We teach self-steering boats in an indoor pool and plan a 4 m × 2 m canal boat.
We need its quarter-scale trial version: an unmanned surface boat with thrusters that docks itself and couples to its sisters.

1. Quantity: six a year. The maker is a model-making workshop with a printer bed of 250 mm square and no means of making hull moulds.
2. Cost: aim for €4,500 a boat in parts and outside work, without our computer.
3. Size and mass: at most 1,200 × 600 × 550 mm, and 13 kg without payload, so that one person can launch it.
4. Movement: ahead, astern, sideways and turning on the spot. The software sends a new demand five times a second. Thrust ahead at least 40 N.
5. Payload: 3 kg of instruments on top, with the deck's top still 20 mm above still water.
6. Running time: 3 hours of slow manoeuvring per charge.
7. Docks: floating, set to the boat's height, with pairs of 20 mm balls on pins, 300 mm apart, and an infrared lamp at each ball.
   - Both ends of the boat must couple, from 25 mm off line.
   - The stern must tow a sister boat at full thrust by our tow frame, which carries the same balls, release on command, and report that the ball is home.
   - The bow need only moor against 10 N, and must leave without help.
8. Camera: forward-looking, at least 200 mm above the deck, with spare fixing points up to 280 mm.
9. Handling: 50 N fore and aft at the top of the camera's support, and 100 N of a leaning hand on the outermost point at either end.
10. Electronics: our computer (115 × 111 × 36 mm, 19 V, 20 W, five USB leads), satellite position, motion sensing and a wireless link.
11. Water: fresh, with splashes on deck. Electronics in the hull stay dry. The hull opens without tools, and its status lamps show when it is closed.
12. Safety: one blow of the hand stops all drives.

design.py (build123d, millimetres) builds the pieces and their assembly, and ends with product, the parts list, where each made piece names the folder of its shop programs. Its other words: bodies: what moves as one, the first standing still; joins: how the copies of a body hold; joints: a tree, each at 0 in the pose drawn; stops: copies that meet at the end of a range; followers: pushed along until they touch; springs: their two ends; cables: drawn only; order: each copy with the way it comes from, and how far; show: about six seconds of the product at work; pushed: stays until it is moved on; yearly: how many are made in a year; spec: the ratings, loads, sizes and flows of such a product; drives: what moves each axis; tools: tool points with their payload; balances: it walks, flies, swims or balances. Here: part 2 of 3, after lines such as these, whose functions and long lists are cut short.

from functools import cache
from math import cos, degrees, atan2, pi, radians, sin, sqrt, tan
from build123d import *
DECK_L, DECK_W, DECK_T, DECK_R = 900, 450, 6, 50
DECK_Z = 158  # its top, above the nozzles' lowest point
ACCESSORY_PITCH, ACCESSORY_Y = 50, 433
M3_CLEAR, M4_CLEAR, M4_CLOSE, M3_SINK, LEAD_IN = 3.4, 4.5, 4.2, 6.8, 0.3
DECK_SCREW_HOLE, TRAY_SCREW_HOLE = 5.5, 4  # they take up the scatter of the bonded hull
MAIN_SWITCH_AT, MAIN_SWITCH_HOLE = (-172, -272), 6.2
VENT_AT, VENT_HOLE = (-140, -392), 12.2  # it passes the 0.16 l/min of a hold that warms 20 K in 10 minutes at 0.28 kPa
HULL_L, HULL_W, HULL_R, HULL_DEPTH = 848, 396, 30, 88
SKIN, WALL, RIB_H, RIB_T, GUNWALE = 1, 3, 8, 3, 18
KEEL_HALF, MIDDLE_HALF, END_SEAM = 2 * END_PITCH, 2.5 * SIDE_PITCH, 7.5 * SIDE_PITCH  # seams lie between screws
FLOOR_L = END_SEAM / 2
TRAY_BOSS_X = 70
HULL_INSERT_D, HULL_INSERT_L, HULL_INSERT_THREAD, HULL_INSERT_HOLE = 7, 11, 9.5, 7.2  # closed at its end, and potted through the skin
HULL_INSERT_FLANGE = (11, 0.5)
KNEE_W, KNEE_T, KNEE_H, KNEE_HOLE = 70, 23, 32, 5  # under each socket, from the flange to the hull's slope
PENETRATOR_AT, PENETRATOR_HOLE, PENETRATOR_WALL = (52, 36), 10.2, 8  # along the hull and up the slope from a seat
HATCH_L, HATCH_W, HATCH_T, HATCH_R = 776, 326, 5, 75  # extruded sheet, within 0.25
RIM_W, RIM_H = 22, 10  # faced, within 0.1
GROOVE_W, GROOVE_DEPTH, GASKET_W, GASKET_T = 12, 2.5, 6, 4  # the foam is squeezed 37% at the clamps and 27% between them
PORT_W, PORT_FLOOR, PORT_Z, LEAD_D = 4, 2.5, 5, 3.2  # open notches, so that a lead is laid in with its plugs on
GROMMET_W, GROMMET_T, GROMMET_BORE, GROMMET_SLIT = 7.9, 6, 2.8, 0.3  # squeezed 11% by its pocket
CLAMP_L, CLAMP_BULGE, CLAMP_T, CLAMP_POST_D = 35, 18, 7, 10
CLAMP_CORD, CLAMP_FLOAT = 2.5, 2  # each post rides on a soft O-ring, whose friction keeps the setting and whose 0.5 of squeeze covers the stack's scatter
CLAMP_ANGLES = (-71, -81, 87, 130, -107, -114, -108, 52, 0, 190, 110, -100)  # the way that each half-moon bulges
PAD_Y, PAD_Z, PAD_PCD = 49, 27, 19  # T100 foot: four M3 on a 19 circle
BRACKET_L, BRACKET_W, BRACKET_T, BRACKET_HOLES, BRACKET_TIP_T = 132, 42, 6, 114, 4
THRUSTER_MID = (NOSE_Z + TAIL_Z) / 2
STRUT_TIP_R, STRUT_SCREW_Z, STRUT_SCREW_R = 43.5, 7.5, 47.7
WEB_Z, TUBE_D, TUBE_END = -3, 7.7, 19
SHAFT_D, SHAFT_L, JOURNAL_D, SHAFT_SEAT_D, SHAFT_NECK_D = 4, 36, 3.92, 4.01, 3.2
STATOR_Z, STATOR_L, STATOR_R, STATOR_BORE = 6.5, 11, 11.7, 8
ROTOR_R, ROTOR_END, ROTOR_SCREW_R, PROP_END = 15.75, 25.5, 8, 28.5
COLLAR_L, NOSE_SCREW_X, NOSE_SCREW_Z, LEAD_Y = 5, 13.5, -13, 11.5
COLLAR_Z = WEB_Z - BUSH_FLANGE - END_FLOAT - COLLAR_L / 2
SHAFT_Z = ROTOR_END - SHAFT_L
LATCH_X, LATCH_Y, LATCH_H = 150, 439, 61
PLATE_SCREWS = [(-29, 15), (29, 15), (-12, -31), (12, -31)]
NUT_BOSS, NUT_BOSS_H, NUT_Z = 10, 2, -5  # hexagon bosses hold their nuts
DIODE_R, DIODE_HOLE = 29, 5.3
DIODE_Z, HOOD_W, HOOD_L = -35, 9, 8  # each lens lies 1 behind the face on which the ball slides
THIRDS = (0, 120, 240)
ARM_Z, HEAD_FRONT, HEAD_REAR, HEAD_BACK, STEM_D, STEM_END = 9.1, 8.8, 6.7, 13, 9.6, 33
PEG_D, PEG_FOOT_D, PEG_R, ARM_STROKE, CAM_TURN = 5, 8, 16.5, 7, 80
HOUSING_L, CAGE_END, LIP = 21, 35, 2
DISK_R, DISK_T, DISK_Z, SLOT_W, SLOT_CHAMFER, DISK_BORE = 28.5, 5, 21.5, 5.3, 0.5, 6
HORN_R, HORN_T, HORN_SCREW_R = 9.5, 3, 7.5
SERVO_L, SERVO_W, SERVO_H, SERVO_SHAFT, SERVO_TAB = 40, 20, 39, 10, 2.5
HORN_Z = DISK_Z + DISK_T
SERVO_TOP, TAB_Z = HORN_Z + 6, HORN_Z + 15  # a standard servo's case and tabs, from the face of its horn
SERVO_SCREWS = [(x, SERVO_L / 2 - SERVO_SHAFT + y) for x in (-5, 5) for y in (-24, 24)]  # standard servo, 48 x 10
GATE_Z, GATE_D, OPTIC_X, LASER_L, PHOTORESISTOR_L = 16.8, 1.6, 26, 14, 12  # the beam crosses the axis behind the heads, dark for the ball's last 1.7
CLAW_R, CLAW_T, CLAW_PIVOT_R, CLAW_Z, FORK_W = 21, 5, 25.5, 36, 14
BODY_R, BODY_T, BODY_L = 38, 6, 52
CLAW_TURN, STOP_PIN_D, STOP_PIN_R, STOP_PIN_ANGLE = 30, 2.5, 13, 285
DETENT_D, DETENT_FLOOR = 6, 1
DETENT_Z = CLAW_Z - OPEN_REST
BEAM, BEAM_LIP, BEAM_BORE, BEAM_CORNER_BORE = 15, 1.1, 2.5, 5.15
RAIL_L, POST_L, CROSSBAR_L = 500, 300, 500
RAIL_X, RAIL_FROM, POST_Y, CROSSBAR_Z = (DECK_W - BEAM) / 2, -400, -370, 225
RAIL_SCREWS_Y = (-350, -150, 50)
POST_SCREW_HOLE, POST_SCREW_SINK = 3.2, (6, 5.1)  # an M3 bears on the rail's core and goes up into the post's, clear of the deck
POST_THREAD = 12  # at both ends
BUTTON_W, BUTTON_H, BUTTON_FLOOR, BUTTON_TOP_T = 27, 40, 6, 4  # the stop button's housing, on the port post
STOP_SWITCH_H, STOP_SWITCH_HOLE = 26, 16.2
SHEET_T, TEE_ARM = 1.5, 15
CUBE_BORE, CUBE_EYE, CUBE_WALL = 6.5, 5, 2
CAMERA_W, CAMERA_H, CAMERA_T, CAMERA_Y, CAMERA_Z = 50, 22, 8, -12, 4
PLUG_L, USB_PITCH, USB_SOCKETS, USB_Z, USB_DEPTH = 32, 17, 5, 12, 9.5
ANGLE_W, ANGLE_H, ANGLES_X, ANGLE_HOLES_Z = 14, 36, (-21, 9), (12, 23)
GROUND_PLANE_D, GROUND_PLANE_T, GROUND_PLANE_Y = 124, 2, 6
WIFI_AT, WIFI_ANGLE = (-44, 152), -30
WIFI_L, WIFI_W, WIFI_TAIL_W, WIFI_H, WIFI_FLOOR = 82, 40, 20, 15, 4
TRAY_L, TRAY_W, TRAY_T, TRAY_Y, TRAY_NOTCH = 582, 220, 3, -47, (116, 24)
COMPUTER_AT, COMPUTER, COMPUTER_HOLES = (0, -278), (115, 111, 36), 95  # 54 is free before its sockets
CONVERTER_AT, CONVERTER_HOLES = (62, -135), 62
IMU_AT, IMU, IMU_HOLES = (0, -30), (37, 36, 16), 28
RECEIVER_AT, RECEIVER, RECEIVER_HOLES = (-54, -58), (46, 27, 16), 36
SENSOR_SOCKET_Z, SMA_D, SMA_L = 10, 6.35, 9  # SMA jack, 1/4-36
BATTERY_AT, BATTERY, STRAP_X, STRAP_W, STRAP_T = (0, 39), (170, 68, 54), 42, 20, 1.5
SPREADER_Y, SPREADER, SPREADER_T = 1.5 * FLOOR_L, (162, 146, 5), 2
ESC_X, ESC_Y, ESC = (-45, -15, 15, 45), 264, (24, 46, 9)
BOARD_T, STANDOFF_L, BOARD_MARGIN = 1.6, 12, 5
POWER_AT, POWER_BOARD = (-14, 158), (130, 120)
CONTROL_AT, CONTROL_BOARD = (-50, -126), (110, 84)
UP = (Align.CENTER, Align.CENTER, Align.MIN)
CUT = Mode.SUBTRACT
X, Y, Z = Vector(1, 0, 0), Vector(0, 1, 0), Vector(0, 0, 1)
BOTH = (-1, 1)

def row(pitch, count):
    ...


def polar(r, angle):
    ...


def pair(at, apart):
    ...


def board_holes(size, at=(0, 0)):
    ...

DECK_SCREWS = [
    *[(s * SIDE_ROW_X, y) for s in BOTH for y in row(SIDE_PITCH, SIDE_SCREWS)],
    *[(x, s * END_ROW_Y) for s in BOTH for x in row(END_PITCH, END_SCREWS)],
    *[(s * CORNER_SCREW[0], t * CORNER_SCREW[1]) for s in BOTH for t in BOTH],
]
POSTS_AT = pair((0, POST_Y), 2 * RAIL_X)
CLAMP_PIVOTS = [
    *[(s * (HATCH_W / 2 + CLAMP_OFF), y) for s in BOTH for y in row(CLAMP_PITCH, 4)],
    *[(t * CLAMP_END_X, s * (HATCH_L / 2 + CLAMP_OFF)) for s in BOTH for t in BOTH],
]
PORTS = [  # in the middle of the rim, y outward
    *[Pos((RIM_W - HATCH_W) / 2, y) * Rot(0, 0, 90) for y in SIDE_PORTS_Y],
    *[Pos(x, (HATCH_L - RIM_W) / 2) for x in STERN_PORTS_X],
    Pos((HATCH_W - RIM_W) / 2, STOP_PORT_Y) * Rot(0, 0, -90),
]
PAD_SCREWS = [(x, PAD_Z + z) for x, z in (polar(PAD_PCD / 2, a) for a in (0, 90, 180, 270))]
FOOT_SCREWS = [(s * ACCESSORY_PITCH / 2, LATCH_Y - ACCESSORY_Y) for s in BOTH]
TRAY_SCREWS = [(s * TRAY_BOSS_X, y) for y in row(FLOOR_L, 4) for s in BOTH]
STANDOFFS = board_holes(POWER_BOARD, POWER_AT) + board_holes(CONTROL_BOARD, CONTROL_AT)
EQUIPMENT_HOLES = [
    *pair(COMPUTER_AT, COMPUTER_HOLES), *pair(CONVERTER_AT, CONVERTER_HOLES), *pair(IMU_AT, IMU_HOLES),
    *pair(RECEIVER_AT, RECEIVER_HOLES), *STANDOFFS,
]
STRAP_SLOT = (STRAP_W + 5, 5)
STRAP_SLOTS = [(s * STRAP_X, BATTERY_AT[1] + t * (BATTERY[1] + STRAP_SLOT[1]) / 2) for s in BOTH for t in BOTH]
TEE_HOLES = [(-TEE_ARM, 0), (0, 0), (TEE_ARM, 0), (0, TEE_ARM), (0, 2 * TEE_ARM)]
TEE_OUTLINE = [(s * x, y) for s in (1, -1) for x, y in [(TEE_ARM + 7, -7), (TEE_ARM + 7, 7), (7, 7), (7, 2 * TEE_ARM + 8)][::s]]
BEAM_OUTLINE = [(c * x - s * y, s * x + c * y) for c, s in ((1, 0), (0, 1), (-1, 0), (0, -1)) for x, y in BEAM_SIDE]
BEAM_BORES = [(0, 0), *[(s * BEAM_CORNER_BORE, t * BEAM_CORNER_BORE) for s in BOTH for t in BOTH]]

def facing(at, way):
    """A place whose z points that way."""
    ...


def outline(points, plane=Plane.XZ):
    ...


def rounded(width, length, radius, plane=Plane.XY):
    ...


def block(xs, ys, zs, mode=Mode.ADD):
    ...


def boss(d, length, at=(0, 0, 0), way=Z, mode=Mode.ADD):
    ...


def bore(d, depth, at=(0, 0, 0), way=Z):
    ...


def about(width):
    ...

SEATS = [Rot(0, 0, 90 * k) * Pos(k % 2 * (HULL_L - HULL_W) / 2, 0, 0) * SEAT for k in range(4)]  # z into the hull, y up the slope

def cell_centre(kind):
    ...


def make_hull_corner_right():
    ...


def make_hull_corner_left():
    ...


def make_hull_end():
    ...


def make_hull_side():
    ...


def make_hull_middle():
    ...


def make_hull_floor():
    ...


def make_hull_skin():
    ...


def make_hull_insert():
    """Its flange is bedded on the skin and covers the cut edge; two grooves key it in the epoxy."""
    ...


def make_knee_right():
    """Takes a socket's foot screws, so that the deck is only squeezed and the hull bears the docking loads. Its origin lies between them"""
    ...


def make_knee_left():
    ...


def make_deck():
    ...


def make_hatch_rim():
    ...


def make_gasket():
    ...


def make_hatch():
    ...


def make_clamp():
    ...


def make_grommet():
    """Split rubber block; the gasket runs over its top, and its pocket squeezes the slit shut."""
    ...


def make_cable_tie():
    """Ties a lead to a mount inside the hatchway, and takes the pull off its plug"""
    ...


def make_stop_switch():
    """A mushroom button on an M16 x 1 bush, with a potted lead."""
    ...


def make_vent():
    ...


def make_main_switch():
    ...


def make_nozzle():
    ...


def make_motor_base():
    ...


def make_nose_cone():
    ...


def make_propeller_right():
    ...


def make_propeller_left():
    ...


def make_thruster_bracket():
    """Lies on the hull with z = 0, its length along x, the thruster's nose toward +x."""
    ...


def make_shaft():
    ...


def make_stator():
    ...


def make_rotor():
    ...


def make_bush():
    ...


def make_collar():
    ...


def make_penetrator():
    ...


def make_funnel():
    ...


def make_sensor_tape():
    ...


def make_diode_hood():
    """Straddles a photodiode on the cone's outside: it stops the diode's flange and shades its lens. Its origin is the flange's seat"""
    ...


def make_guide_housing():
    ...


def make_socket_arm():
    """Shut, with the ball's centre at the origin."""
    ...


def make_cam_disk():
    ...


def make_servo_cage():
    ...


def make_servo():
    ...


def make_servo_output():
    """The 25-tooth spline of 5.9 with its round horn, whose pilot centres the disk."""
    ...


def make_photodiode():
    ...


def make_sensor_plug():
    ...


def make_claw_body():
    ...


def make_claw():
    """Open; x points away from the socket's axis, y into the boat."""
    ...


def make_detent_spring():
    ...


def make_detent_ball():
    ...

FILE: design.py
# Gantry


def beam(length):
    with BuildPart() as bar:
        with BuildSketch():
            Polygon(*BEAM_OUTLINE, align=None)
            with Locations(*BEAM_BORES):
                Circle(BEAM_BORE / 2, mode=CUT)
        extrude(amount=length)
    return bar.part


def make_rail():
    with BuildPart() as rail:
        add(beam(RAIL_L))
        with Locations((0, BEAM / 2, POST_Y - RAIL_FROM)):
            bore(POST_SCREW_HOLE, BEAM, way=-Y)
            bore(*POST_SCREW_SINK, way=-Y)
    return rail.part


def make_post():
    with BuildPart() as post:
        add(beam(POST_L))
        bore(3, POST_THREAD)
        bore(3, POST_THREAD, (0, 0, POST_L), -Z)
    return post.part


def make_button_housing():
    """Sleeved over a post, whose top is its origin. The button's nut slides in on two ledges, which keep it from turning"""
    ceiling = BUTTON_H - BUTTON_TOP_T
    with BuildPart() as housing:
        block(about(BUTTON_W), about(BUTTON_W), (-BEAM, BUTTON_H))
        fillet(housing.edges().filter_by(Axis.Z), 3)
        block(about(BEAM + 0.4), about(BEAM + 0.4), (-BEAM, 0), CUT)
        block(about(BUTTON_W), about(17.2), (BUTTON_FLOOR, ceiling), CUT)
        block(about(BUTTON_W), about(19.4), (ceiling - 3.4, ceiling), CUT)
        bore(M3_CLEAR, BUTTON_FLOOR)
        bore(6, 3, (0, 0, BUTTON_FLOOR), -Z)
        bore(STOP_SWITCH_HOLE, BUTTON_TOP_T, (0, 0, BUTTON_H), -Z)
    return housing.part


def make_crossbar():
    return beam(CROSSBAR_L)


def make_tee_plate():
    with BuildPart() as plate:
        with BuildSketch() as plan:
            Polygon(*TEE_OUTLINE, align=None)
            fillet(plan.vertices(), 2)
            with Locations(*TEE_HOLES):
                Circle(M3_CLEAR / 2, mode=CUT)
        extrude(amount=SHEET_T)
    return plate.part


def make_corner_cube():
    """Its screws go out through the top and the -y face."""
    with BuildPart() as cube:
        Box(BEAM, BEAM, BEAM)
        for way in (Z, -Y):
            bore(CUBE_BORE, BEAM - CUBE_WALL, way * (-BEAM / 2), way)
            bore(M3_CLEAR, BEAM, way=way)
        bore(CUBE_EYE, BEAM, (-BEAM / 2, 0, 0), X)
    return cube.part


def bent_strip(path, thickness, width):
    """Sheet along a path in y and z through its middle, bent at a radius of one thickness."""
    with BuildSketch(Plane.YZ) as section:
        with BuildLine():
            FilletPolyline(*path, radius=1.5 * thickness)
        trace(line_width=thickness)
    extrude(section.sketch, amount=width / 2, both=True)


def make_camera_bracket():
    back = (BEAM - SHEET_T) / 2
    with BuildPart() as bracket:
        bent_strip([(-BEAM / 2, SHEET_T / 2), (back, SHEET_T / 2), (back, ANGLE_H)], SHEET_T, ANGLE_W)
        bore(M3_CLEAR, SHEET_T)
        for z in ANGLE_HOLES_Z:
            bore(M3_CLEAR, BEAM, (0, 0, z), Y)
    return bracket.part


def make_camera_cradle():
    back = CAMERA_Y + CAMERA_T
    with BuildPart() as cradle:
        block(about(CAMERA_W + 4.4), (CAMERA_Y, back), (CAMERA_Z - 2, CAMERA_Z + CAMERA_H))
        block(about(CAMERA_W + 4.4), (back, back + 2), (CAMERA_Z - 0.5, CAMERA_Z + CAMERA_H))
        block(about(CAMERA_W + 0.4), (CAMERA_Y, back), (CAMERA_Z, CAMERA_Z + CAMERA_H), CUT)
        for x in ANGLES_X:
            block((x - 4, x + 4), (back, BEAM / 2 - SHEET_T), (ANGLE_HOLES_Z[1] - 7, CAMERA_Z + CAMERA_H))
            bore(M3_CLEAR, BEAM, (x, back, ANGLE_HOLES_Z[1]), Y)
    return cradle.part


def make_camera():
    with BuildPart() as camera:
        block(about(CAMERA_W), (CAMERA_Y, CAMERA_Y + CAMERA_T), (CAMERA_Z, CAMERA_Z + CAMERA_H))
        fillet(camera.edges().filter_by(Axis.Y), 1.5)
        boss(11, 1.5, (0, CAMERA_Y, CAMERA_Z + 9), -Y)
        bore(7, 1, (0, CAMERA_Y - 1.5, CAMERA_Z + 9), Y)
        block(about(8.4), (CAMERA_Y + 2.7, CAMERA_Y + 5.3), (CAMERA_Z + CAMERA_H - 6, CAMERA_Z + CAMERA_H), CUT)  # USB-C socket
        for x in ANGLES_X:
            bore(3.2, CAMERA_T, (x, CAMERA_Y, ANGLE_HOLES_Z[1]), Y)
    return camera.part


def make_usb_plug():
    with BuildPart() as plug:
        extrude(rounded(12, 7, 2), amount=23)
        block(about(8.25), about(2.62), (-6, 0))  # USB-C, over its retention springs
        revolve(outline([(0, 23), (3, 23), (2.4, PLUG_L), (0, PLUG_L)]))
    return plug.part


def make_computer_plug():
    with BuildPart() as plug:
        extrude(rounded(15, 8, 2), amount=23)
        block(about(12), about(4.5), (-USB_DEPTH, 0))  # USB-A
        revolve(outline([(0, 23), (3, 23), (2.4, PLUG_L), (0, PLUG_L)]))
    return plug.part


# Aerials


def make_ground_plane():
    with BuildPart() as plane:
        boss(GROUND_PLANE_D, GROUND_PLANE_T)
    return plane.part


def make_satellite_antenna():
    with BuildPart() as puck:
        loft([rounded(38, 36, 8), rounded(32, 30, 8, Plane.XY.offset(15))])
        fillet(puck.edges().group_by(Axis.Z)[-1], 3)
        boss(5, 8, (0, 15, 4), Y)  # sleeve of its moulded-in lead
    return puck.part


def wifi_plan(play=0, over=0):
    """The adapter narrows toward its lead."""
    side = [(WIFI_L / 2 + over, WIFI_W / 2), (0, WIFI_W / 2), (-WIFI_L / 2 - over, WIFI_TAIL_W / 2)]
    return [(x, s * (y + play)) for s in (1, -1) for x, y in side[::s]]


def make_wifi_cradle():
    half = WIFI_L / 2
    with BuildPart() as cradle:
        with BuildSketch(Plane.XZ) as side:
            Polygon((-half - 2, 0), (half + 2, 0), (half + 2, 9), (half - 14, 11), (half - 18, 21), (-half - 2, 16), align=None)
            fillet(side.vertices().filter_by(lambda v: v.Y > 1), 2.5)
        extrude(amount=WIFI_W / 2 + 3, both=True)
        extrude(outline(wifi_plan(0.15, 2), Plane.XY.offset(WIFI_FLOOR)), amount=21, mode=CUT)
    return cradle.part


def make_wifi_adapter():
    with BuildPart() as adapter:
        extrude(outline(wifi_plan(), Plane.XY), amount=WIFI_H)
        fillet(adapter.edges().filter_by(Axis.Z), 5)
        fillet(adapter.edges().group_by(Axis.Z)[-1], 3)
        bore(6, 0.6, (-14, 0, WIFI_H), -Z)  # button
        extrude(rounded(6, 8, 1.5, Plane((-27, 0, WIFI_H))), amount=-0.6, mode=CUT)  # lamp
        block((-WIFI_L / 2, 6 - WIFI_L / 2), about(8.4), (WIFI_H / 2 - 1.3, WIFI_H / 2 + 1.3), CUT)  # USB-C socket
    return adapter.part


def make_wifi_aerial():
    with BuildPart() as aerial:
        boss(9, 22, way=X)
        with Locations((22, 0, -5)):
            Cone(5.5, 3, 85, align=UP)
        fillet(aerial.edges().sort_by(Axis.Z)[-1], 2)
    return aerial.part


# Equipment under the hatch


def make_tray():
    with BuildPart() as tray:
        with BuildSketch():
            with Locations((0, TRAY_Y)):
                RectangleRounded(TRAY_W, TRAY_L, 20)
            with Locations((0, TRAY_Y + TRAY_L / 2)):  # way for the speed controllers' leads
                RectangleRounded(TRAY_NOTCH[0], 2 * TRAY_NOTCH[1], 6, mode=CUT)
            with Locations(*TRAY_SCREWS):
                Circle(TRAY_SCREW_HOLE / 2, mode=CUT)
            with Locations(*EQUIPMENT_HOLES):
                Circle(M3_CLEAR / 2, mode=CUT)
            with Locations(*STRAP_SLOTS):
                RectangleRounded(*STRAP_SLOT, 2, mode=CUT)
        extrude(amount=-TRAY_T)
    return tray.part


def case(width, length, height, radius, holes):
    """The housing of a bought unit, with two M3 holes underneath."""
    extrude(rounded(width, length, radius), amount=height)
    with Locations(*pair((0, 0), holes)):
        bore(3, 7)


def make_computer():
    with BuildPart() as computer:
        case(*COMPUTER, 10, COMPUTER_HOLES)
        chamfer(computer.edges().group_by(Axis.Z)[-1], 1.5)
        with Locations(*[(x, COMPUTER[1] / 2, USB_Z) for x in row(USB_PITCH, USB_SOCKETS)]):  # USB-A sockets, between their retention springs
            block(about(12.1), (-USB_DEPTH, 0), about(4.48), CUT)
        with Locations(*[(s * COMPUTER[0] / 2, y, 22) for s in BOTH for y in row(7, 8)]):  # air in and out
            Box(6, 3, 14, mode=CUT)
    return computer.part


def make_converter():
    with BuildPart() as converter:
        case(74, 50, 24, 3, CONVERTER_HOLES)
        with Locations(*[(x, 0, 24) for x in row(7, 9)]):
            Box(4, 50, 10, mode=CUT)
    return converter.part


def sensor_case(size, holes):
    case(*size, 3, holes)
    with Locations((size[0] / 2, 0, SENSOR_SOCKET_Z)):
        block((-6, 0), about(8.4), about(2.6), CUT)  # USB-C socket


def make_inertial_unit():
    with BuildPart() as unit:
        sensor_case(IMU, IMU_HOLES)
    return unit.part


def make_satellite_receiver():
    with BuildPart() as receiver:
        sensor_case(RECEIVER, RECEIVER_HOLES)
        boss(SMA_D, SMA_L, (-RECEIVER[0] / 2, 0, SENSOR_SOCKET_Z), -X)
    return receiver.part


def make_battery():
    with BuildPart() as battery:
        Box(*BATTERY, align=UP)
        fillet(battery.edges().filter_by(Axis.X), 3)
    return battery.part


def make_strap():
    with BuildPart() as strap:
        with BuildSketch(Plane.YZ):
            with Locations((0, (BATTERY[2] - TRAY_T) / 2)):
                RectangleRounded(BATTERY[1] + 2 * STRAP_T, BATTERY[2] + TRAY_T + 2 * STRAP_T, STRAP_T)
                Rectangle(BATTERY[1], BATTERY[2] + TRAY_T, mode=CUT)
        extrude(amount=STRAP_W / 2, both=True)
    return strap.part


def make_heat_spreader():
    """Lies between a floor panel's ribs, located by its two bosses."""
    with BuildPart() as spreader:
        extrude(rounded(*SPREADER), amount=SPREADER_T)
        with Locations(*pair((0, 0), 2 * TRAY_BOSS_X)):
            bore(10, SPREADER_T)
    return spreader.part


def make_speed_controller():
    with BuildPart() as esc:
        Box(*ESC, align=UP)
        fillet(esc.edges().filter_by(Axis.Y).group_by(Axis.Z)[-1], 3)
    return esc.part


def board(size):
    with BuildPart() as laminate:
        with BuildSketch():
            Rectangle(*size)
            with Locations(*board_holes(size)):
                Circle(1.6, mode=CUT)
        extrude(amount=BOARD_T)
    return laminate.part


def make_power_board():
    return board(POWER_BOARD)


def make_control_board():
    return board(CONTROL_BOARD)


# Standard parts


def hexagon(across, z=0):
    with BuildSketch(Plane.XY.offset(z)) as sketch:
        RegularPolygon(across / 2, 6, major_radius=False)
    return sketch.sketch


def shank(d, length):
    return [(0, -length), (0.38 * d, -length), (d / 2, 0.12 * d - length)]


def make_button_screw(d, length):
    head, high = 1.9 * d, 0.55 * d
    with BuildPart() as screw:
        with BuildSketch(Plane.XZ):
            with BuildLine():
                Polyline((0.4 * d, high), (0, high), *shank(d, length), (d / 2, 0), (head / 2, 0), (head / 2, 0.15 * high))
                RadiusArc((0.4 * d, high), (head / 2, 0.15 * high), d)
            make_face()
        revolve()
        extrude(hexagon(0.5 * d + 0.5, high), amount=-0.35 * d, mode=CUT)
    return screw.part


def make_cap_screw(length):
    with BuildPart() as screw:
        revolve(outline([*shank(3, length), (1.5, 0), (2.75, 0), (2.75, 2.7), (2.5, 3), (0, 3)]))
        extrude(hexagon(2.5, 3), amount=-1.6, mode=CUT)
    return screw.part


def make_countersunk_screw(d, length, head=2.24):
    with BuildPart() as screw:
        revolve(outline([*shank(d, length), (d / 2, d * (1 - head) / 2), (head * d / 2, 0), (0, 0)]))
        extrude(hexagon(0.5 * d + 0.5), amount=-0.4 * d, mode=CUT)
    return screw.part


def make_tapping_screw(d, length):
    head, high = 1.9 * d, 0.7 * d
    with BuildPart() as screw:
        revolve(outline([(0, -length), (0.1 * d, -length), (d / 2, 0.8 * d - length), (d / 2, 0), (head / 2, 0), (head / 2, high), (0, high)]))
        fillet(screw.edges().sort_by(Axis.Z)[-1], 0.5 * d)
        extrude(hexagon(0.65 * d, high), amount=-0.4 * d, mode=CUT)
    return screw.part


def make_set_screw():
    with BuildPart() as screw:
        revolve(outline([*shank(3, 3), (1.5, 0), (0, 0)]))
        extrude(hexagon(1.5), amount=-1.2, mode=CUT)
    return screw.part


def make_nut(d, across, high, collar=0):
    with BuildPart() as nut:
        extrude(hexagon(across), amount=high)
        if collar:
            revolve(outline([(0, high), (0.47 * across, high), (0.4 * across, high + collar), (0, high + collar)]))
        bore(d, high + collar)
    return nut.part


def make_ring(inside, outside, high, way=Z):
    with BuildPart() as ring:
        boss(outside, high, way=way)
        bore(inside, high, way=way)
    return ring.part


def make_dowel(d, length):
    with BuildPart() as dowel:
        boss(d, length)
        chamfer(dowel.edges().filter_by(GeomType.CIRCLE), 0.3)
    return dowel.part


def make_o_ring(inside, cord):
    with BuildPart() as ring:
        Torus((inside + cord) / 2, cord / 2)
    return ring.part


# Places

DECK = Pos(0, 0, DECK_Z)
HULL = DECK * Pos(0, 0, -DECK_T)
HATCH_TOP = DECK * Pos(0, 0, RIM_H + HATCH_T)
TRAY = HULL * Pos(0, 0, SKIN + WALL + RIB_H + TRAY_T - HULL_DEPTH)
HALF_TURNS = (Rot(0, 0, 0), Rot(0, 0, 180))
FLIP = Rot(180, 0, 0)
CLAMPS = [DECK * Pos(*at) * Rot(0, 0, angle) for at, angle in zip(CLAMP_PIVOTS, CLAMP_ANGLES)]
CLAMP_TOP = RIM_H + HATCH_T + CLAMP_T
KNEES = {s: [HULL * turn * Pos(s * LATCH_X, ACCESSORY_Y) for turn in HALF_TURNS] for s in BOTH}

THRUSTER_NAMES = ("port", "stern", "starboard", "bow")
MOUNTS = [HULL * place * HALF_TURNS[k // 2] for k, place in enumerate(SEATS)]  # the two of a pair point the same way
THRUSTERS = [mount * Location(Plane((THRUSTER_MID, 0, -PAD_Y - BRACKET_T), -Y, -X)) for mount in MOUNTS]
PENETRATORS = [HULL * place * Pos(*PENETRATOR_AT) for place in SEATS]
COLLARS = [t * Pos(0, 0, COLLAR_Z) * Rot(0, 0, 225) for t in THRUSTERS]

BOW = [DECK * Location(Plane((s * LATCH_X, -LATCH_Y, LATCH_H), -X, Y)) for s in BOTH]
STERN = [DECK * Location(Plane((s * LATCH_X, LATCH_Y, LATCH_H), X, -Y)) for s in BOTH]
LATCHES = BOW + STERN
FORKS = [latch * Rot(0, 0, a) for latch in BOW for a in THIRDS]
CLAWS = [fork * Location(Plane((0, CLAW_PIVOT_R, CLAW_Z), Y, X)) for fork in FORKS]
PIVOTS = [claw * (FLIP if k % 3 == 2 else Pos()) for k, claw in enumerate(CLAWS)]  # heads toward the top
ARMS = [latch * Rot(0, 0, a) * Pos(0, ARM_STROKE, ARM_Z) for latch in STERN for a in THIRDS]
HOODS = [latch * Rot(0, 0, 90 * k) * Pos(DIODE_R, 0, DIODE_Z - 1) for latch in STERN for k in range(4)]
DIODES = [hood * Pos(0, 0, 1) * FLIP for hood in HOODS]
FOOT_FIXINGS = [latch * facing((x, -LATCH_H - DECK_T - KNEE_T, z), -Y) for latch in LATCHES for x, z in FOOT_SCREWS]
SENSOR_PLUGS = [DECK * Pos(-84, 432), DECK * Pos(138, 400)]

RAILS = [DECK * Location(Plane((s * RAIL_X, RAIL_FROM, BEAM / 2), X, Y)) for s in BOTH]
TEES = [DECK * Location(Plane((s * RAIL_X + t * BEAM / 2, POST_Y, BEAM / 2), Y * t, X * t)) for s in BOTH for t in (s, -s)]
CUBES = [DECK * Pos(s * RAIL_X, POST_Y + BEAM, CROSSBAR_Z - BEAM) for s in BOTH]
BUTTON = DECK * Pos(*POSTS_AT[1], BEAM + POST_L)
CAMERA = DECK * Pos(0, POST_Y + BEAM, CROSSBAR_Z + BEAM / 2)
CAMERA_PLUG = CAMERA * Pos(0, CAMERA_Y + CAMERA_T / 2, CAMERA_Z + CAMERA_H)
# Fixings in the beams' slots: on the beam's face, z out of it, x along the slot; and the thickness that each clamps
RAIL_FIXINGS = [DECK * Location(Plane((s * RAIL_X, y, 0), Y, -Z)) for s in BOTH for y in RAIL_SCREWS_Y]
FIXINGS = [
    *[(tee * Pos(x, y) * Rot(0, 0, 90 if y else 0), SHEET_T) for tee in TEES for x, y in TEE_HOLES],
    *[(cube * Location(Plane((0, -BEAM / 2, 0), Z, Y)), CUBE_WALL) for cube in CUBES],
    *[(cube * Location(Plane((0, 0, BEAM / 2), X, -Z)), CUBE_WALL) for cube in CUBES],
    *[(CAMERA * Pos(x, 0), SHEET_T) for x in ANGLES_X],
]
IN_SLOT = Pos(0, 0, -BEAM_LIP) * FLIP

GROUND_PLANE = HATCH_TOP * Pos(0, GROUND_PLANE_Y)
PUCK = GROUND_PLANE * Pos(0, 0, GROUND_PLANE_T)
WIFI = HATCH_TOP * Pos(*WIFI_AT) * Rot(0, 0, WIFI_ANGLE)
WIFI_PLUG = WIFI * Location(Plane((-WIFI_L / 2, 0, WIFI_FLOOR + WIFI_H / 2), Y, -X))
POWER = TRAY * Pos(*POWER_AT, STANDOFF_L)
CONTROL = TRAY * Pos(*CONTROL_AT, STANDOFF_L)
COOLED_FLOOR = HULL * Pos(0, SPREADER_Y, SKIN + WALL - HULL_DEPTH)
ESCS = [COOLED_FLOOR * Pos(x, ESC_Y - SPREADER_Y, SPREADER_T) for x in ESC_X]
COMPUTER_PLUGS = [TRAY * Pos(*COMPUTER_AT) * Location(Plane((x, COMPUTER[1] / 2, USB_Z), X, Y)) for x in row(USB_PITCH, USB_SOCKETS)]
UNIT_PLUGS = [TRAY * Pos(*at) * Location(Plane((size[0] / 2, 0, SENSOR_SOCKET_Z), Y, X)) for at, size in ((IMU_AT, IMU), (RECEIVER_AT, RECEIVER))]


def at_each(places, piece):
    return [place * piece for place in places]


if __name__ == "__main__":
    assembly = Compound(children=[
        *at_each([HULL * Pos(0, y, SKIN - HULL_DEPTH) for y in row(FLOOR_L, 4)], make_hull_floor()),  # Hull floor
        *at_each([HULL * turn * cell_centre("middle") for turn in HALF_TURNS], make_hull_middle()),  # Hull middle
        *at_each([HULL * turn * Pos(0, y) * cell_centre("side") for turn in HALF_TURNS for y in (0, -MIDDLE_HALF - END_SEAM)], make_hull_side()),  # Hull side
        *at_each([HULL * turn * cell_centre("end") for turn in HALF_TURNS], make_hull_end()),  # Hull end
        *at_each([HULL * turn * cell_centre("corner") for turn in HALF_TURNS], make_hull_corner_right()),  # Hull corner right
        *at_each([HULL * turn * Pos(-KEEL_HALF - HULL_W / 2, 0) * cell_centre("corner") for turn in HALF_TURNS], make_hull_corner_left()),  # Hull corner left
        HULL * make_hull_skin(),  # Hull skin-1
        *at_each([m * Pos(s * BRACKET_HOLES / 2, 0) for m in MOUNTS for s in BOTH], make_hull_insert()),  # Hull insert
        *at_each(KNEES[1], make_knee_right()),  # Knee right
        *at_each(KNEES[-1], make_knee_left()),  # Knee left
        DECK * make_deck(),  # Deck-1
        *at_each([DECK * Pos(*at) for at in DECK_SCREWS], make_tapping_screw(4.2, 16)),  # Deck screw
        DECK * make_hatch_rim(),  # Hatch rim-1
        *at_each([DECK * port * Pos(0, GROMMET_T / 2, PORT_Z) * Rot(90, 0, 0) for port in PORTS], make_grommet()),  # Grommet
        *at_each([DECK * port * Pos(0, -RIM_W / 2, PORT_Z) * Rot(90, 0, 0) for port in PORTS], make_cable_tie()),  # Cable tie
        DECK * Pos(0, 0, RIM_H - GROOVE_DEPTH) * make_gasket(),  # Gasket-1
        DECK * Pos(0, 0, RIM_H) * make_hatch(),  # Hatch-1
        *at_each(CLAMPS, make_clamp()),  # Clamp
        *at_each([c * Pos(0, 0, CLAMP_FLOAT / 2) for c in CLAMPS], make_o_ring(4, CLAMP_CORD)),  # Clamp O-ring
        *at_each([c * Pos(0, 0, CLAMP_TOP) for c in CLAMPS], make_button_screw(4, 35)),  # Clamp screw
        *at_each([HULL * Pos(*at) * FLIP for at in CLAMP_PIVOTS], make_nut(4, 7, 3.2, 1.8)),  # Clamp nut
        BUTTON * make_button_housing(),  # Button housing-1
        BUTTON * Pos(0, 0, BUTTON_FLOOR - 3) * make_cap_screw(12),  # Housing screw-1
        BUTTON * Pos(0, 0, BUTTON_H) * make_stop_switch(),  # Stop switch-1
        BUTTON * Pos(0, 0, BUTTON_H - BUTTON_TOP_T) * FLIP * make_nut(16, 19, 3),  # Panel nut-1
        DECK * Pos(*MAIN_SWITCH_AT) * make_main_switch(),  # Main switch-1
        DECK * Pos(*MAIN_SWITCH_AT) * make_nut(6, 10, 2.5),  # Switch nut-1
        DECK * Pos(*VENT_AT) * make_vent(),  # Vent-1
        HULL * Pos(*VENT_AT) * FLIP * make_nut(12, 15, 3),  # Vent nut-1

        *at_each(MOUNTS, make_thruster_bracket()),  # Thruster bracket
        *at_each([m * Pos(s * BRACKET_HOLES / 2, 0, -BRACKET_TIP_T) * FLIP for m in MOUNTS for s in BOTH], make_countersunk_screw(4, 12)),  # Bracket screw
        *at_each(THRUSTERS, make_nozzle()),  # Nozzle
        *at_each([t * facing((x, PAD_Y, z), Y) for t in THRUSTERS for x, z in PAD_SCREWS], make_ring(3, 4, 5, -Z)),  # Pad insert
        *at_each([t * facing((x, PAD_Y + BRACKET_T, z), Y) for t in THRUSTERS for x, z in PAD_SCREWS], make_countersunk_screw(3, 12)),  # Pad screw
        *at_each(THRUSTERS, make_motor_base()),  # Motor base
        *at_each([t * Rot(0, 0, 90 * k) * facing((STRUT_SCREW_R, 0, STRUT_SCREW_Z), X) for t in THRUSTERS for k in range(4)], make_countersunk_screw(2.5, 12, 2)),  # Strut screw
        *at_each([t * end for t in THRUSTERS for end in (Pos(0, 0, WEB_Z) * FLIP, Pos(0, 0, TUBE_END))], make_bush()),  # Bush
        *at_each([t * Pos(0, 0, STATOR_Z) for t in THRUSTERS], make_stator()),  # Stator
        *at_each(THRUSTERS, make_rotor()),  # Rotor
        *at_each([t * Pos(0, 0, SHAFT_Z) for t in THRUSTERS], make_shaft()),  # Shaft
        *at_each(COLLARS, make_collar()),  # Collar
        *at_each([c * facing((SHAFT_NECK_D / 2 + 3, 0, 0), X) for c in COLLARS], make_set_screw()),  # Set screw
        *at_each(THRUSTERS[:2], make_propeller_right()),  # Propeller right
        *at_each(THRUSTERS[2:], make_propeller_left()),  # Propeller left
        *at_each([t * Pos(s * ROTOR_SCREW_R, 0, PROP_END) for t in THRUSTERS for s in BOTH], make_countersunk_screw(3, 6)),  # Propeller screw
        *at_each(THRUSTERS, make_nose_cone()),  # Nose cone
        *at_each([t * Pos(s * NOSE_SCREW_X, 0, NOSE_SCREW_Z) * FLIP for t in THRUSTERS for s in BOTH], make_tapping_screw(2.9, 13)),  # Nose screw
        *at_each(PENETRATORS, make_penetrator()),  # Penetrator
        *at_each([p * Pos(0, 0, -0.575) for p in PENETRATORS], make_o_ring(11, 1.5)),  # O-ring
        *at_each([p * Pos(0, 0, PENETRATOR_WALL) for p in PENETRATORS], make_nut(10, 16, 5)),  # Penetrator nut

        *at_each(LATCHES, make_funnel()),  # Funnel
        *at_each([latch * Pos(*at, NUT_Z) * FLIP for latch in LATCHES for at in PLATE_SCREWS], make_nut(3, 5.5, 2.4)),  # Plate nut
        *at_each([latch * facing((x, -LATCH_H, z), -Y) for latch in LATCHES for x, z in FOOT_SCREWS], make_ring(4, 5, 8, -Z)),  # Foot insert
        *at_each(FOOT_FIXINGS, make_ring(4.3, 9, 0.8)),  # Foot washer
        *at_each([f * Pos(0, 0, 0.8) for f in FOOT_FIXINGS], make_button_screw(4, 40)),  # Foot screw
        *at_each(BOW, make_claw_body()),  # Claw body
        *at_each([latch * Pos(*at, BODY_T) for latch in BOW for at in PLATE_SCREWS], make_cap_screw(14)),  # Body screw
        *at_each(CLAWS, make_claw()),  # Claw
        *at_each([p * Pos(0, 0, FORK_W / 2) for p in PIVOTS], make_button_screw(4, 20)),  # Pivot screw
        *at_each([p * FLIP * Pos(0, 0, FORK_W / 2) for p in PIVOTS], make_nut(4, 7, 3.2, 1.8)),  # Pivot nut
        *at_each([c * Pos(*polar(STOP_PIN_R, STOP_PIN_ANGLE), -FORK_W / 2) for c in CLAWS], make_dowel(STOP_PIN_D, FORK_W)),  # Stop pin
        *at_each([f * Pos(0, CLAW_PIVOT_R, DETENT_Z) for f in FORKS], make_detent_ball()),  # Detent ball
        *at_each([f * Pos(0, CLAW_PIVOT_R, DETENT_FLOOR) for f in FORKS], make_detent_spring()),  # Detent spring
        *at_each(STERN, make_guide_housing()),  # Guide housing
        *at_each(ARMS, make_socket_arm()),  # Socket arm
        *at_each([latch * Pos(0, 0, DISK_Z) for latch in STERN], make_cam_disk()),  # Cam disk
        *at_each([latch * Pos(s * HORN_SCREW_R, 0, DISK_Z) * FLIP for latch in STERN for s in BOTH], make_countersunk_screw(3, 8)),  # Disk screw
        *at_each(STERN, make_servo_cage()),  # Servo cage
        *at_each([latch * Pos(*at, CAGE_END - 4) for latch in STERN for at in PLATE_SCREWS], make_cap_screw(40)),  # Cage screw
        *at_each(STERN, make_servo()),  # Servo
        *at_each(STERN, make_servo_output()),  # Servo output
        *at_each([latch * Pos(*at, TAB_Z + SERVO_TAB) for latch in STERN for at in SERVO_SCREWS], make_tapping_screw(2.9, 9.5)),  # Servo screw
        *at_each([latch * facing((-OPTIC_X, 0, GATE_Z), -X) for latch in STERN], make_dowel(6, LASER_L)),  # Laser
        *at_each([latch * facing((OPTIC_X, 0, GATE_Z), X) for latch in STERN], make_dowel(6, PHOTORESISTOR_L)),  # Photoresistor
        *at_each(DIODES, make_photodiode()),  # Photodiode
        *at_each(HOODS, make_diode_hood()),  # Diode hood
        *at_each(STERN, make_sensor_tape()),  # Tape
        *at_each(SENSOR_PLUGS, make_sensor_plug()),  # Harness plug

        *at_each(RAILS, make_rail()),  # Rail
        *at_each([f * Pos(0, 0, DECK_T) for f in RAIL_FIXINGS], make_ring(3.2, 7, 0.5)),  # Rail washer
        *at_each([f * Pos(0, 0, DECK_T + 0.5) for f in RAIL_FIXINGS], make_button_screw(3, 10)),  # Rail screw
        *at_each([f * IN_SLOT for f in RAIL_FIXINGS], make_nut(3, 5.5, 2.4)),  # Rail nut
        *at_each([DECK * Pos(*at, BEAM) for at in POSTS_AT], make_post()),  # Post
        *at_each([DECK * Pos(*at, POST_SCREW_SINK[1]) * FLIP for at in POSTS_AT], make_cap_screw(20)),  # Post screw
        *at_each(TEES, make_tee_plate()),  # Tee plate
        *at_each(CUBES, make_corner_cube()),  # Corner cube
        DECK * Location(Plane((-CROSSBAR_L / 2, POST_Y + BEAM, CROSSBAR_Z), Y, X)) * make_crossbar(),  # Crossbar-1
        *at_each([f * Pos(0, 0, grip) for f, grip in FIXINGS], make_button_screw(3, 6)),  # Beam screw
        *at_each([f * IN_SLOT for f, grip in FIXINGS], make_nut(3, 5.5, 2.4)),  # Beam nut
        *at_each([CAMERA * Pos(x, 0) for x in ANGLES_X], make_camera_bracket()),  # Camera bracket
        CAMERA * make_camera_cradle(),  # Camera cradle-1
        CAMERA * make_camera(),  # Camera-1
        CAMERA_PLUG * make_usb_plug(),  # Camera plug-1
        *at_each([CAMERA * facing((x, CAMERA_Y, ANGLE_HOLES_Z[1]), -Y) for x in ANGLES_X], make_button_screw(3, 35)),  # Camera screw
        *at_each([CAMERA * facing((x, BEAM / 2, ANGLE_HOLES_Z[1]), Y) for x in ANGLES_X], make_nut(3, 5.5, 2.4)),  # Camera nut

        GROUND_PLANE * make_ground_plane(),  # Ground plane-1
        PUCK * make_satellite_antenna(),  # Satellite antenna-1
        WIFI * make_wifi_cradle(),  # Wifi cradle-1
        WIFI * Pos(0, 0, WIFI_FLOOR) * make_wifi_adapter(),  # Wifi adapter-1

        WIFI * Pos(WIFI_L / 2, 6, WIFI_FLOOR + WIFI_H / 2 - 1) * make_wifi_aerial(),  # Wifi aerial-1
        WIFI_PLUG * make_usb_plug(),  # Wifi plug-1

        TRAY * make_tray(),  # Tray-1
        *at_each([TRAY * Pos(*at) for at in TRAY_SCREWS], make_tapping_screw(2.9, 9.5)),  # Tray screw
        *at_each([TRAY * Pos(*at, -TRAY_T) * FLIP for at in EQUIPMENT_HOLES], make_button_screw(3, 8)),  # Equipment screw
        TRAY * Pos(*COMPUTER_AT) * make_computer(),  # Computer-1
        TRAY * Pos(*CONVERTER_AT) * make_converter(),  # Converter-1
        TRAY * Pos(*IMU_AT) * make_inertial_unit(),  # Inertial unit-1
        TRAY * Pos(*RECEIVER_AT) * make_satellite_receiver(),  # Satellite receiver-1
        *at_each(COMPUTER_PLUGS, make_computer_plug()),  # Computer plug
        *at_each(UNIT_PLUGS, make_usb_plug()),  # Sensor plug
        TRAY * Pos(*BATTERY_AT) * make_battery(),  # Battery-1
        *at_each([TRAY * Pos(*at) for at in pair(BATTERY_AT, 2 * STRAP_X)], make_strap()),  # Strap
        COOLED_FLOOR * make_heat_spreader(),  # Heat spreader-1
        *at_each(ESCS, make_speed_controller()),  # Speed controller
        *at_each([TRAY * Pos(*at) for at in STANDOFFS], make_nut(3, 5.5, STANDOFF_L)),  # Standoff
        POWER * make_power_board(),  # Power board-1
        CONTROL * make_control_board(),  # Control board-1
        *at_each([TRAY * Pos(*at, STANDOFF_L + BOARD_T) for at in STANDOFFS], make_button_screw(3, 6)),  # Board screw
    ])


def made(name, material, finish, **more):
    return {name: {"folder": name.lower().replace(" ", "_"), "material": material, "finish": finish, **more}}


def stainless(size):
    return {"bought": size, "material": "stainless steel 316", "finish": "stainless steel"}


def unit(name, finish, grams, **more):
    return {"bought": name, "finish": finish, "grams": grams, **more}


def thread(d, pitch, start, end, male=False):
    return {"male": male, "d": d, "pitch": pitch, "from": list(start), "to": list(end)}


def m3_pair(apart, start=0, end=7):
    return [thread(3, 0.5, (x, y, start), (x, y, end)) for x, y in pair((0, 0), apart)]


ORANGE, BLACK, CREAM, SMOKE = "#e8683a plastic", "#18191b plastic", "#dccba4 plastic", "#a9a4a0 plastic"
THRUSTER = "T100 thruster with flooded brushless motor, 12 V 130 W"
SERVO = "waterproof standard servo 6 V, 1.6 N m, 275:1, with round horn"
WIFI_UNIT = "USB Wi-Fi adapter 5 V 2.5 W with aerial"

PIECES = {
    **made("Hull floor", "PETG", ORANGE),
    **made("Hull middle", "PETG", ORANGE),
    **made("Hull side", "PETG", ORANGE),
    **made("Hull end", "PETG", ORANGE),
    **made("Hull corner right", "PETG", ORANGE),
    **made("Hull corner left", "PETG", ORANGE),
    **made("Hull skin", "fabric", ORANGE),  # a rigid laminate of glass cloth in epoxy, about 0.7 kg
    **made("Knee right", "PETG", ORANGE),
    **made("Knee left", "PETG", ORANGE),
    **made("Deck", "acrylic", "#eee8e6 plastic"),
    **made("Hatch rim", "acrylic", BLACK),
    **made("Gasket", "foam", "black rubber"),
    **made("Grommet", "rubber EPDM", "black rubber"),
    **made("Hatch", "acrylic", "clear"),
    **made("Clamp", "PETG", ORANGE),
    **made("Thruster bracket", "PA12", BLACK),
    **made("Funnel", "PA12", CREAM),
    **made("Diode hood", "PA12", BLACK),
    **made("Claw body", "resin", SMOKE),
    **made("Claw", "resin", "#c4bfbc plastic"),
    **made("Detent spring", "stainless steel 304", "stainless steel"),
    **made("Guide housing", "PA12", CREAM),
    **made("Socket arm", "PA12", CREAM),
    **made("Cam disk", "acetal (POM)", "white plastic"),
    **made("Servo cage", "PA12", CREAM),
    **made("Rail", "aluminium 6063-T6", "#1d1f21 anodised"),
    **made("Post", "aluminium 6063-T6", "#1d1f21 anodised"),
    **made("Crossbar", "aluminium 6063-T6", "aluminium"),
    **made("Tee plate", "stainless steel 304", "stainless steel"),
    **made("Corner cube", "aluminium 6061-T6", "aluminium"),
    **made("Camera bracket", "stainless steel 304", "stainless steel"),
    **made("Camera cradle", "PA12", BLACK),
    **made("Button housing", "PA12", "#f0c020 plastic"),
    **made("Ground plane", "aluminium 5052-H32", "aluminium"),
    **made("Wifi cradle", "PETG", BLACK),
    **made("Tray", "ABS", "#4a3a36 plastic"),
    **made("Heat spreader", "aluminium 5052-H32", "aluminium"),
    **made("Power board", "FR4", "green plastic"),
    **made("Control board", "FR4", "green plastic"),
    # The parts of one thruster, which comes assembled, with a propeller of each hand
    "Nozzle": unit(THRUSTER, BLACK, 114, material="PC"),
    "Motor base": unit(THRUSTER, BLACK, 16, material="PC"),
    "Nose cone": unit(THRUSTER, BLACK, 16, material="PC"),
    "Propeller right": unit(THRUSTER, BLACK, 17, material="PC"),
    "Propeller left": unit(THRUSTER, BLACK, 17, material="PC"),
    "Stator": unit(THRUSTER, "#2d5a3c plastic", 38),
    "Rotor": unit(THRUSTER, "stainless steel", 45),
    "Shaft": unit(THRUSTER, "stainless steel", 3.4, material="stainless steel 316"),
    "Bush": unit(THRUSTER, "#d9c87a plastic", 0.1, material="acetal (POM)"),
    "Collar": unit(THRUSTER, "stainless steel", 2.4, material="stainless steel 316"),
    "Set screw": unit(THRUSTER, "stainless steel", 0.1, material="stainless steel 316"),
    "Propeller screw": unit(THRUSTER, "stainless steel", 0.5, material="stainless steel 316"),
    "Nose screw": unit(THRUSTER, "stainless steel", 0.9, material="stainless steel 316"),
    "Strut screw": unit(THRUSTER, "stainless steel", 0.5, material="stainless steel 316"),
    "Pad insert": unit(THRUSTER, "brass", 0.2, threads=[thread(3, 0.5, (0, 0, 0), (0, 0, -5))]),
    "Hull insert": unit("closed-end flanged bond-in insert M4, 7 x 11", "stainless steel", 2.5, material="stainless steel 316", threads=[thread(4, 0.7, (0, 0, -HULL_INSERT_FLANGE[1]), (0, 0, HULL_INSERT_THREAD))]),
    "Penetrator": unit("potted cable gland (penetrator) M10 for 5 mm cable", "#b02020 paint", 7, material="aluminium 6061-T6", threads=[thread(10, 1.5, (0, 0, 0), (0, 0, 16), True)]),
    "Cable tie": unit("cable tie 2.5 mm on a self-adhesive mount 12.5 x 12.5", BLACK, 0.4, material="PA6"),
    "Servo": unit(SERVO, "#2f4f86 plastic", 56),
    "Servo output": unit(SERVO, "aluminium", 5, threads=m3_pair(2 * HORN_SCREW_R, HORN_Z, HORN_Z + HORN_T)),
    "Laser": unit("laser module 6 mm, 650 nm, 5 V 0.1 W", "brass", 2),
    "Photoresistor": unit("photoresistor GL5528 in a 6 mm sleeve", BLACK, 1),
    "Photodiode": unit("infrared photodiode 5 mm with daylight filter", BLACK, 0.3),
    "Tape": unit("self-fusing rubber tape", "black rubber", 6, material="rubber EPDM"),
    "Harness plug": unit("sealed 12-way connector pair, IP67", BLACK, 8),
    "Stop switch": unit("latching mushroom stop switch 16 mm, IP67, 30 V 2 A, with potted lead", "#c0281e plastic", 15, threads=[thread(16, 1, (0, 0, 0), (0, 0, -12), True)]),
    "Panel nut": unit("panel nut M16 x 1", "nickel", 3, material="brass C360", threads=[thread(16, 1, (0, 0, 0), (0, 0, 3))]),
    "Vent": unit("membrane vent plug M12 x 1.5, IP68, 4 l/min at 7 kPa", BLACK, 3, material="PA6", threads=[thread(12, 1.5, (0, 0, 0), (0, 0, -10), True)]),
    "Vent nut": unit("locknut M12 x 1.5", "nickel", 2, material="brass C360", threads=[thread(12, 1.5, (0, 0, 0), (0, 0, 3))]),
    "Main switch": unit("toggle switch IP67, 28 V 5 A", BLACK, 5, threads=[thread(6, 0.75, (0, 0, -DECK_T), (0, 0, 3.5), True)]),
    "Switch nut": unit("panel nut M6 x 0.75", "nickel", 1, material="brass C360", threads=[thread(6, 0.75, (0, 0, 0), (0, 0, 2.5))]),
    "Camera": unit("USB camera 5 V 1.5 W", "#26272b plastic", 25),
    "Camera plug": unit("USB-C plug of the camera lead", "#8d8583 plastic", 5),
    "Satellite antenna": unit("active GNSS patch antenna 3.3 V 0.05 W, with moulded-in lead and SMA plug", "#2b2b2e plastic", 50),
    "Wifi adapter": unit(WIFI_UNIT, "#4f8577 plastic", 50),
    "Wifi aerial": unit(WIFI_UNIT, BLACK, 12),
    "Wifi plug": unit("USB-C plug of the Wi-Fi lead", BLACK, 5),
    "Sensor plug": unit("USB-C plug of a lead", BLACK, 5),
    "Computer plug": unit("USB-A plug of a lead", BLACK, 7),
    "Computer": unit("mini computer 19 V 20 W with fan", "aluminium", 480, threads=m3_pair(COMPUTER_HOLES)),
    "Converter": unit("DC-DC converter 9-18 V to 19 V, 3 A", "aluminium", 110, threads=m3_pair(CONVERTER_HOLES)),
    "Inertial unit": unit("inertial sensor, USB, 5 V 0.5 W", "#3a3d42 plastic", 17, threads=m3_pair(IMU_HOLES)),
    "Satellite receiver": unit("RTK GNSS receiver, USB, 5 V 1 W", "white plastic", 20, threads=m3_pair(RECEIVER_HOLES)),
    "Battery": unit("lithium-polymer battery 14.8 V 15 Ah, 60 A, with protection board, thermistor, switch lead and XT60 plug", "#202022 plastic", 1300),
    "Strap": unit("hook-and-loop strap 20 mm", "#b3261e plastic", 5, material="fabric"),
    "Speed controller": unit("reversible brushless speed controller (ESC) 7-18 V 30 A, with bullet plugs", "#2456a6 plastic", 20),
    "Standoff": unit("hexagon spacer M3 x 12, tapped through", "brass", 2, material="brass C360", threads=[thread(3, 0.5, (0, 0, 0), (0, 0, STANDOFF_L))]),
    "O-ring": {"bought": "ORING 11x1.5", "material": "rubber EPDM"},
    "Clamp O-ring": {"bought": "ORING 4x2.5", "material": "rubber EPDM"},  # 50 Shore A
    "Foot insert": {"bought": "INSERT M4x8"},
    "Deck screw": stainless("TAPPING 4.2x16"),
    "Servo screw": stainless("TAPPING 2.9x9.5"),
    "Tray screw": stainless("TAPPING 2.9x9.5"),
    # Machine screws without a locknut have a polyamide locking patch
    "Clamp screw": stainless("ISO7380 M4x35"),
    "Pivot screw": stainless("ISO7380 M4x20"),
    "Foot screw": stainless("ISO7380 M4x40"),
    "Foot washer": stainless("ISO7089 M4"),
    "Camera screw": stainless("ISO7380 M3x35"),
    "Rail screw": stainless("ISO7380 M3x10"),
    "Equipment screw": stainless("ISO7380 M3x8"),
    "Beam screw": stainless("ISO7380 M3x6"),
    "Board screw": stainless("ISO7380 M3x6"),
    "Bracket screw": stainless("ISO10642 M4x12"),
    "Pad screw": stainless("ISO10642 M3x12"),
    "Disk screw": stainless("ISO10642 M3x8"),
    "Cage screw": stainless("ISO4762 M3x40"),
    "Post screw": stainless("ISO4762 M3x20"),
    "Housing screw": stainless("ISO4762 M3x12"),
    "Rail washer": stainless("ISO7089 M3"),
    "Body screw": stainless("ISO4762 M3x14"),
    "Clamp nut": stainless("ISO10511 M4"),
    "Pivot nut": stainless("ISO10511 M4"),
    "Penetrator nut": stainless("ISO4035 M10"),
    "Rail nut": stainless("ISO4032 M3"),
    "Beam nut": stainless("ISO4032 M3"),
    "Camera nut": stainless("ISO4032 M3"),
    "Plate nut": stainless("ISO4032 M3"),
    "Stop pin": stainless("ISO2338 2.5x14"),
    "Detent ball": unit("acetal ball 6 mm", "white plastic", 0.16, material="acetal (POM)"),
}


def copies(piece, count, index=0):
    """The names of the index-th set of count copies."""
    return [f"{piece}-{count * index + k + 1}" for k in range(count)]


def one(piece, index=0):
    return f"{piece}-{index + 1}"


def spot(place, x=0, y=0, z=0):
    return (place * Pos(x, y, z)).position


def toward(place, way):
    return spot(place, *way) - place.position


def listed(vector):
    return [round(v, 4) for v in vector]


def put(names, way=None, travel=40):
    step = {"put": [names] if isinstance(names, str) else names}
    return step if way is None else {**step, "from": listed(way), "travel": travel}


def built_aside(name, steps, way, travel):
    return [{"group": name, "steps": steps}, put("@" + name, way, travel)]


def joint(name, kind, place, way, **more):
    return {"name": name, "type": kind, "on": "hull", "moves": name, "at": listed(place.position), "axis": listed(toward(place, way)), **more}


# Order of assembly


def thruster_steps(k):
    inward = toward(MOUNTS[k], Z)
    bought = [PROPELLERS[k], *[name for piece, count in THRUSTER_PARTS.items() for name in copies(piece, count, k)]]
    steps = [put(bought), put(one("Thruster bracket", k), inward), put(copies("Pad screw", 4, k), inward)]
    return [
        *built_aside(f"{THRUSTER_NAMES[k]} thruster", steps, -inward, 80), put(copies("Bracket screw", 2, k), -inward, 80),
        *built_aside(f"penetrator {k + 1}", [put(one("Penetrator", k)), put(one("O-ring", k), inward)], -inward, 100),
        put(one("Penetrator nut", k), inward, 60),
    ]


def funnel_steps(k):
    return [put(one("Funnel", k)), put(copies("Plate nut", 4, k), toward(LATCHES[k], -Z), 15), put(copies("Foot insert", 2, k), -Z)]


def bow_steps(k):
    body = [put(one("Claw body", k))]
    for i in range(3 * k, 3 * k + 3):
        across = toward(PIVOTS[i], Z)
        body += [
            put(one("Detent spring", i), Y, 60), put(one("Detent ball", i), Y, 60), put(one("Claw", i), toward(CLAWS[i], X + Y).normalized()),
            put(one("Pivot screw", i), across), put(one("Pivot nut", i), -across), put(one("Stop pin", i), across),
        ]
    steps = [*funnel_steps(k), *built_aside(f"claws {k + 1}", body, Y, 40), put(copies("Body screw", 4, k), Y, 70)]
    return built_aside(f"bow socket {k + 1}", steps, Z, 60)


def stern_steps(k):
    """Stacked with the servo down: each arm is laid in by itself, its slot in sight, and the funnel closes the stack."""
    funnel = [
        *funnel_steps(2 + k),
        *[{"put": [one(piece, i)], "path": [[0, -15, 0], listed(toward(HOODS[i], X) * 40)]} for piece in ("Diode hood", "Photodiode") for i in range(4 * k, 4 * k + 4)],
        {"put": [one("Tape", k)], "in_place": "wound"},
    ]
    steps = [
        put(one("Servo cage", k)), put([one("Servo", k), one("Servo output", k)], -Y), put(copies("Servo screw", 4, k), -Y),
        put(one("Cam disk", k), Y), put(copies("Disk screw", 2, k), Y),
        put(one("Guide housing", k), Y), put(one("Laser", k), -X), put(one("Photoresistor", k), X), *[put(arm, Y) for arm in copies("Socket arm", 3, k)],
        *built_aside(f"stern funnel {k + 1}", funnel, Y, 40), put(copies("Cage screw", 4, k), -Y, 70),
    ]
    return built_aside(f"stern socket {k + 1}", steps, Z, 60)


def slid_on(fitting, fixings, way, travel):
    """A fitting whose screws carry their nuts, run on a few turns, so that no nut lies loose in a slot."""
    steps = [put(fitting)]
    for i in fixings:
        out = toward(FIXINGS[i][0], Z)
        steps += [put(one("Beam screw", i), out), put(one("Beam nut", i), -out)]
    return built_aside(f"{fitting} with screws".lower(), steps, way, travel)


def gantry_steps():
    """Each side frame is built lying flat, and slides aft onto the nuts of its rail screws."""
    holes, steps = len(TEE_HOLES), []
    cubes = holes * len(TEES)
    for k in range(2):
        frame = [
            put(one("Rail", k)), *[step for i in (2 * k, 2 * k + 1) for step in slid_on(one("Tee plate", i), range(holes * i, holes * (i + 1)), -Y, 80)],
            put(one("Post", k), Z), put(one("Post screw", k), -Z), *slid_on(one("Corner cube", k), (cubes + k, cubes + 2 + k), Z, 130),
        ]
        steps += [
            put(copies("Rail washer", 3, k), -Z), put(copies("Rail screw", 3, k), -Z), put(copies("Rail nut", 3, k), Z),
            *built_aside(f"side frame {k + 1}", frame, -Y, RAIL_L + 60),
        ]
    return steps + [
        put("Crossbar-1", X, CROSSBAR_L), *[step for k in range(2) for step in slid_on(one("Camera bracket", k), [cubes + 4 + k], X, 300)],
        put("Camera cradle-1", -Y), put("Camera-1", -Y), put(copies("Camera screw", 2), -Y), put(copies("Camera nut", 2), Y), put("Camera plug-1", Z),
        put("Button housing-1", Z), put("Housing screw-1", Z, 60), put("Panel nut-1", X), put("Stop switch-1", Z),
    ]


def strake(names, way):
    """Sections close face to face on their studs; spring clips on the ribs hold each seam while its epoxy cures."""
    return [put(names[0]), *[put(name, way) for name in names[1:]]]


FLOORS = copies("Hull floor", 4)
SHELL = [  # once round the hull, each section with the floor panels that it meets
    ("Hull end-2", [0]), ("Hull corner left-2", []), ("Hull side-2", [0, 1]), ("Hull middle-1", [1, 2]), ("Hull side-1", [2, 3]),
    ("Hull corner right-1", []), ("Hull end-1", [3]), ("Hull corner left-1", []), ("Hull side-4", [2, 3]), ("Hull middle-2", [1, 2]),
    ("Hull side-3", [0, 1]), ("Hull corner right-2", []),
]
SECTIONS = [name for name, floors in SHELL]
PROPELLERS = copies("Propeller right", 2) + copies("Propeller left", 2)
THRUSTER_PARTS = {
    "Nozzle": 1, "Motor base": 1, "Nose cone": 1, "Stator": 1, "Rotor": 1, "Shaft": 1, "Bush": 2, "Collar": 1,
    "Set screw": 1, "Propeller screw": 2, "Nose screw": 2, "Strut screw": 4, "Pad insert": 4,
}
UNDER_TRAY = copies("Equipment screw", len(EQUIPMENT_HOLES))

TRAY_STEPS = [
    put("Tray-1"),
    put(["Computer-1", "Converter-1", "Inertial unit-1", "Satellite receiver-1", *copies("Standoff", 8)], Z), put(UNDER_TRAY, -Z),
    put(["Power board-1", "Control board-1"], Z), put(copies("Board screw", 8), Z),
    {"put": copies("Computer plug", USB_SOCKETS), "path": [[0, 12, 0], [0, 0, 50]]}, put(copies("Sensor plug", 2), X),
    put("Battery-1", Z, 60), {"put": copies("Strap", 2), "in_place": "threaded"},
]
DECK_STEPS = [
    put("Deck-1"), put("Hatch rim-1", Z),
    put(copies("Grommet", len(PORTS)), Z), put(copies("Cable tie", len(PORTS)), -Z),  # with their leads, at the wiring
    put("Vent-1", Z), put(["Vent nut-1", "Main switch-1"], -Z), put("Switch nut-1", Z),
    put("Gasket-1", Z), put("Hatch-1", Z),  # the hatch gauges the clamps' height
    put(copies("Clamp O-ring", 12), Z), put(copies("Clamp", 12), Z), put(copies("Clamp screw", 12), Z), put(copies("Clamp nut", 12), -Z),
]
ORDER = [
    *strake([SECTIONS[0], *FLOORS, SECTIONS[6]], Y),
    *built_aside("port strake", strake(SECTIONS[1:6], Y), X, 40), *built_aside("starboard strake", strake(SECTIONS[7:], -Y), -X, 40),
    put("Hull skin-1", -Z, 100),  # laid up wet over wax-plugged bores, cured, and drilled
    *[put(copies("Hull insert", 2, k), toward(mount, -Z)) for k, mount in enumerate(MOUNTS)],
    *[step for k in range(4) for step in thruster_steps(k)],
    put("Heat spreader-1", Z, 100), put(copies("Speed controller", 4), Z, 100),
    *built_aside("tray", TRAY_STEPS, Z, 100), put(copies("Tray screw", 8), Z, 100),
    *built_aside("deck", DECK_STEPS, Z, 60), put(copies("Deck screw", len(DECK_SCREWS)), Z),
    put(["Knee right-1", "Knee left-1"], Y - Z), put(["Knee right-2", "Knee left-2"], -Y - Z),
    *gantry_steps(),
    *bow_steps(0), *bow_steps(1), *stern_steps(0), *stern_steps(1), put(copies("Foot washer", 8), -Z), put(copies("Foot screw", 8), -Z, 60),
    put("Harness plug-1", Z), put("Harness plug-2", X + Z * 0.2, 100),
    put(["Ground plane-1", "Wifi cradle-1"], Z), put("Satellite antenna-1", Z), put(["Wifi adapter-1", "Wifi aerial-1"], Z),
    put("Wifi plug-1", toward(WIFI_PLUG, Z)),
]
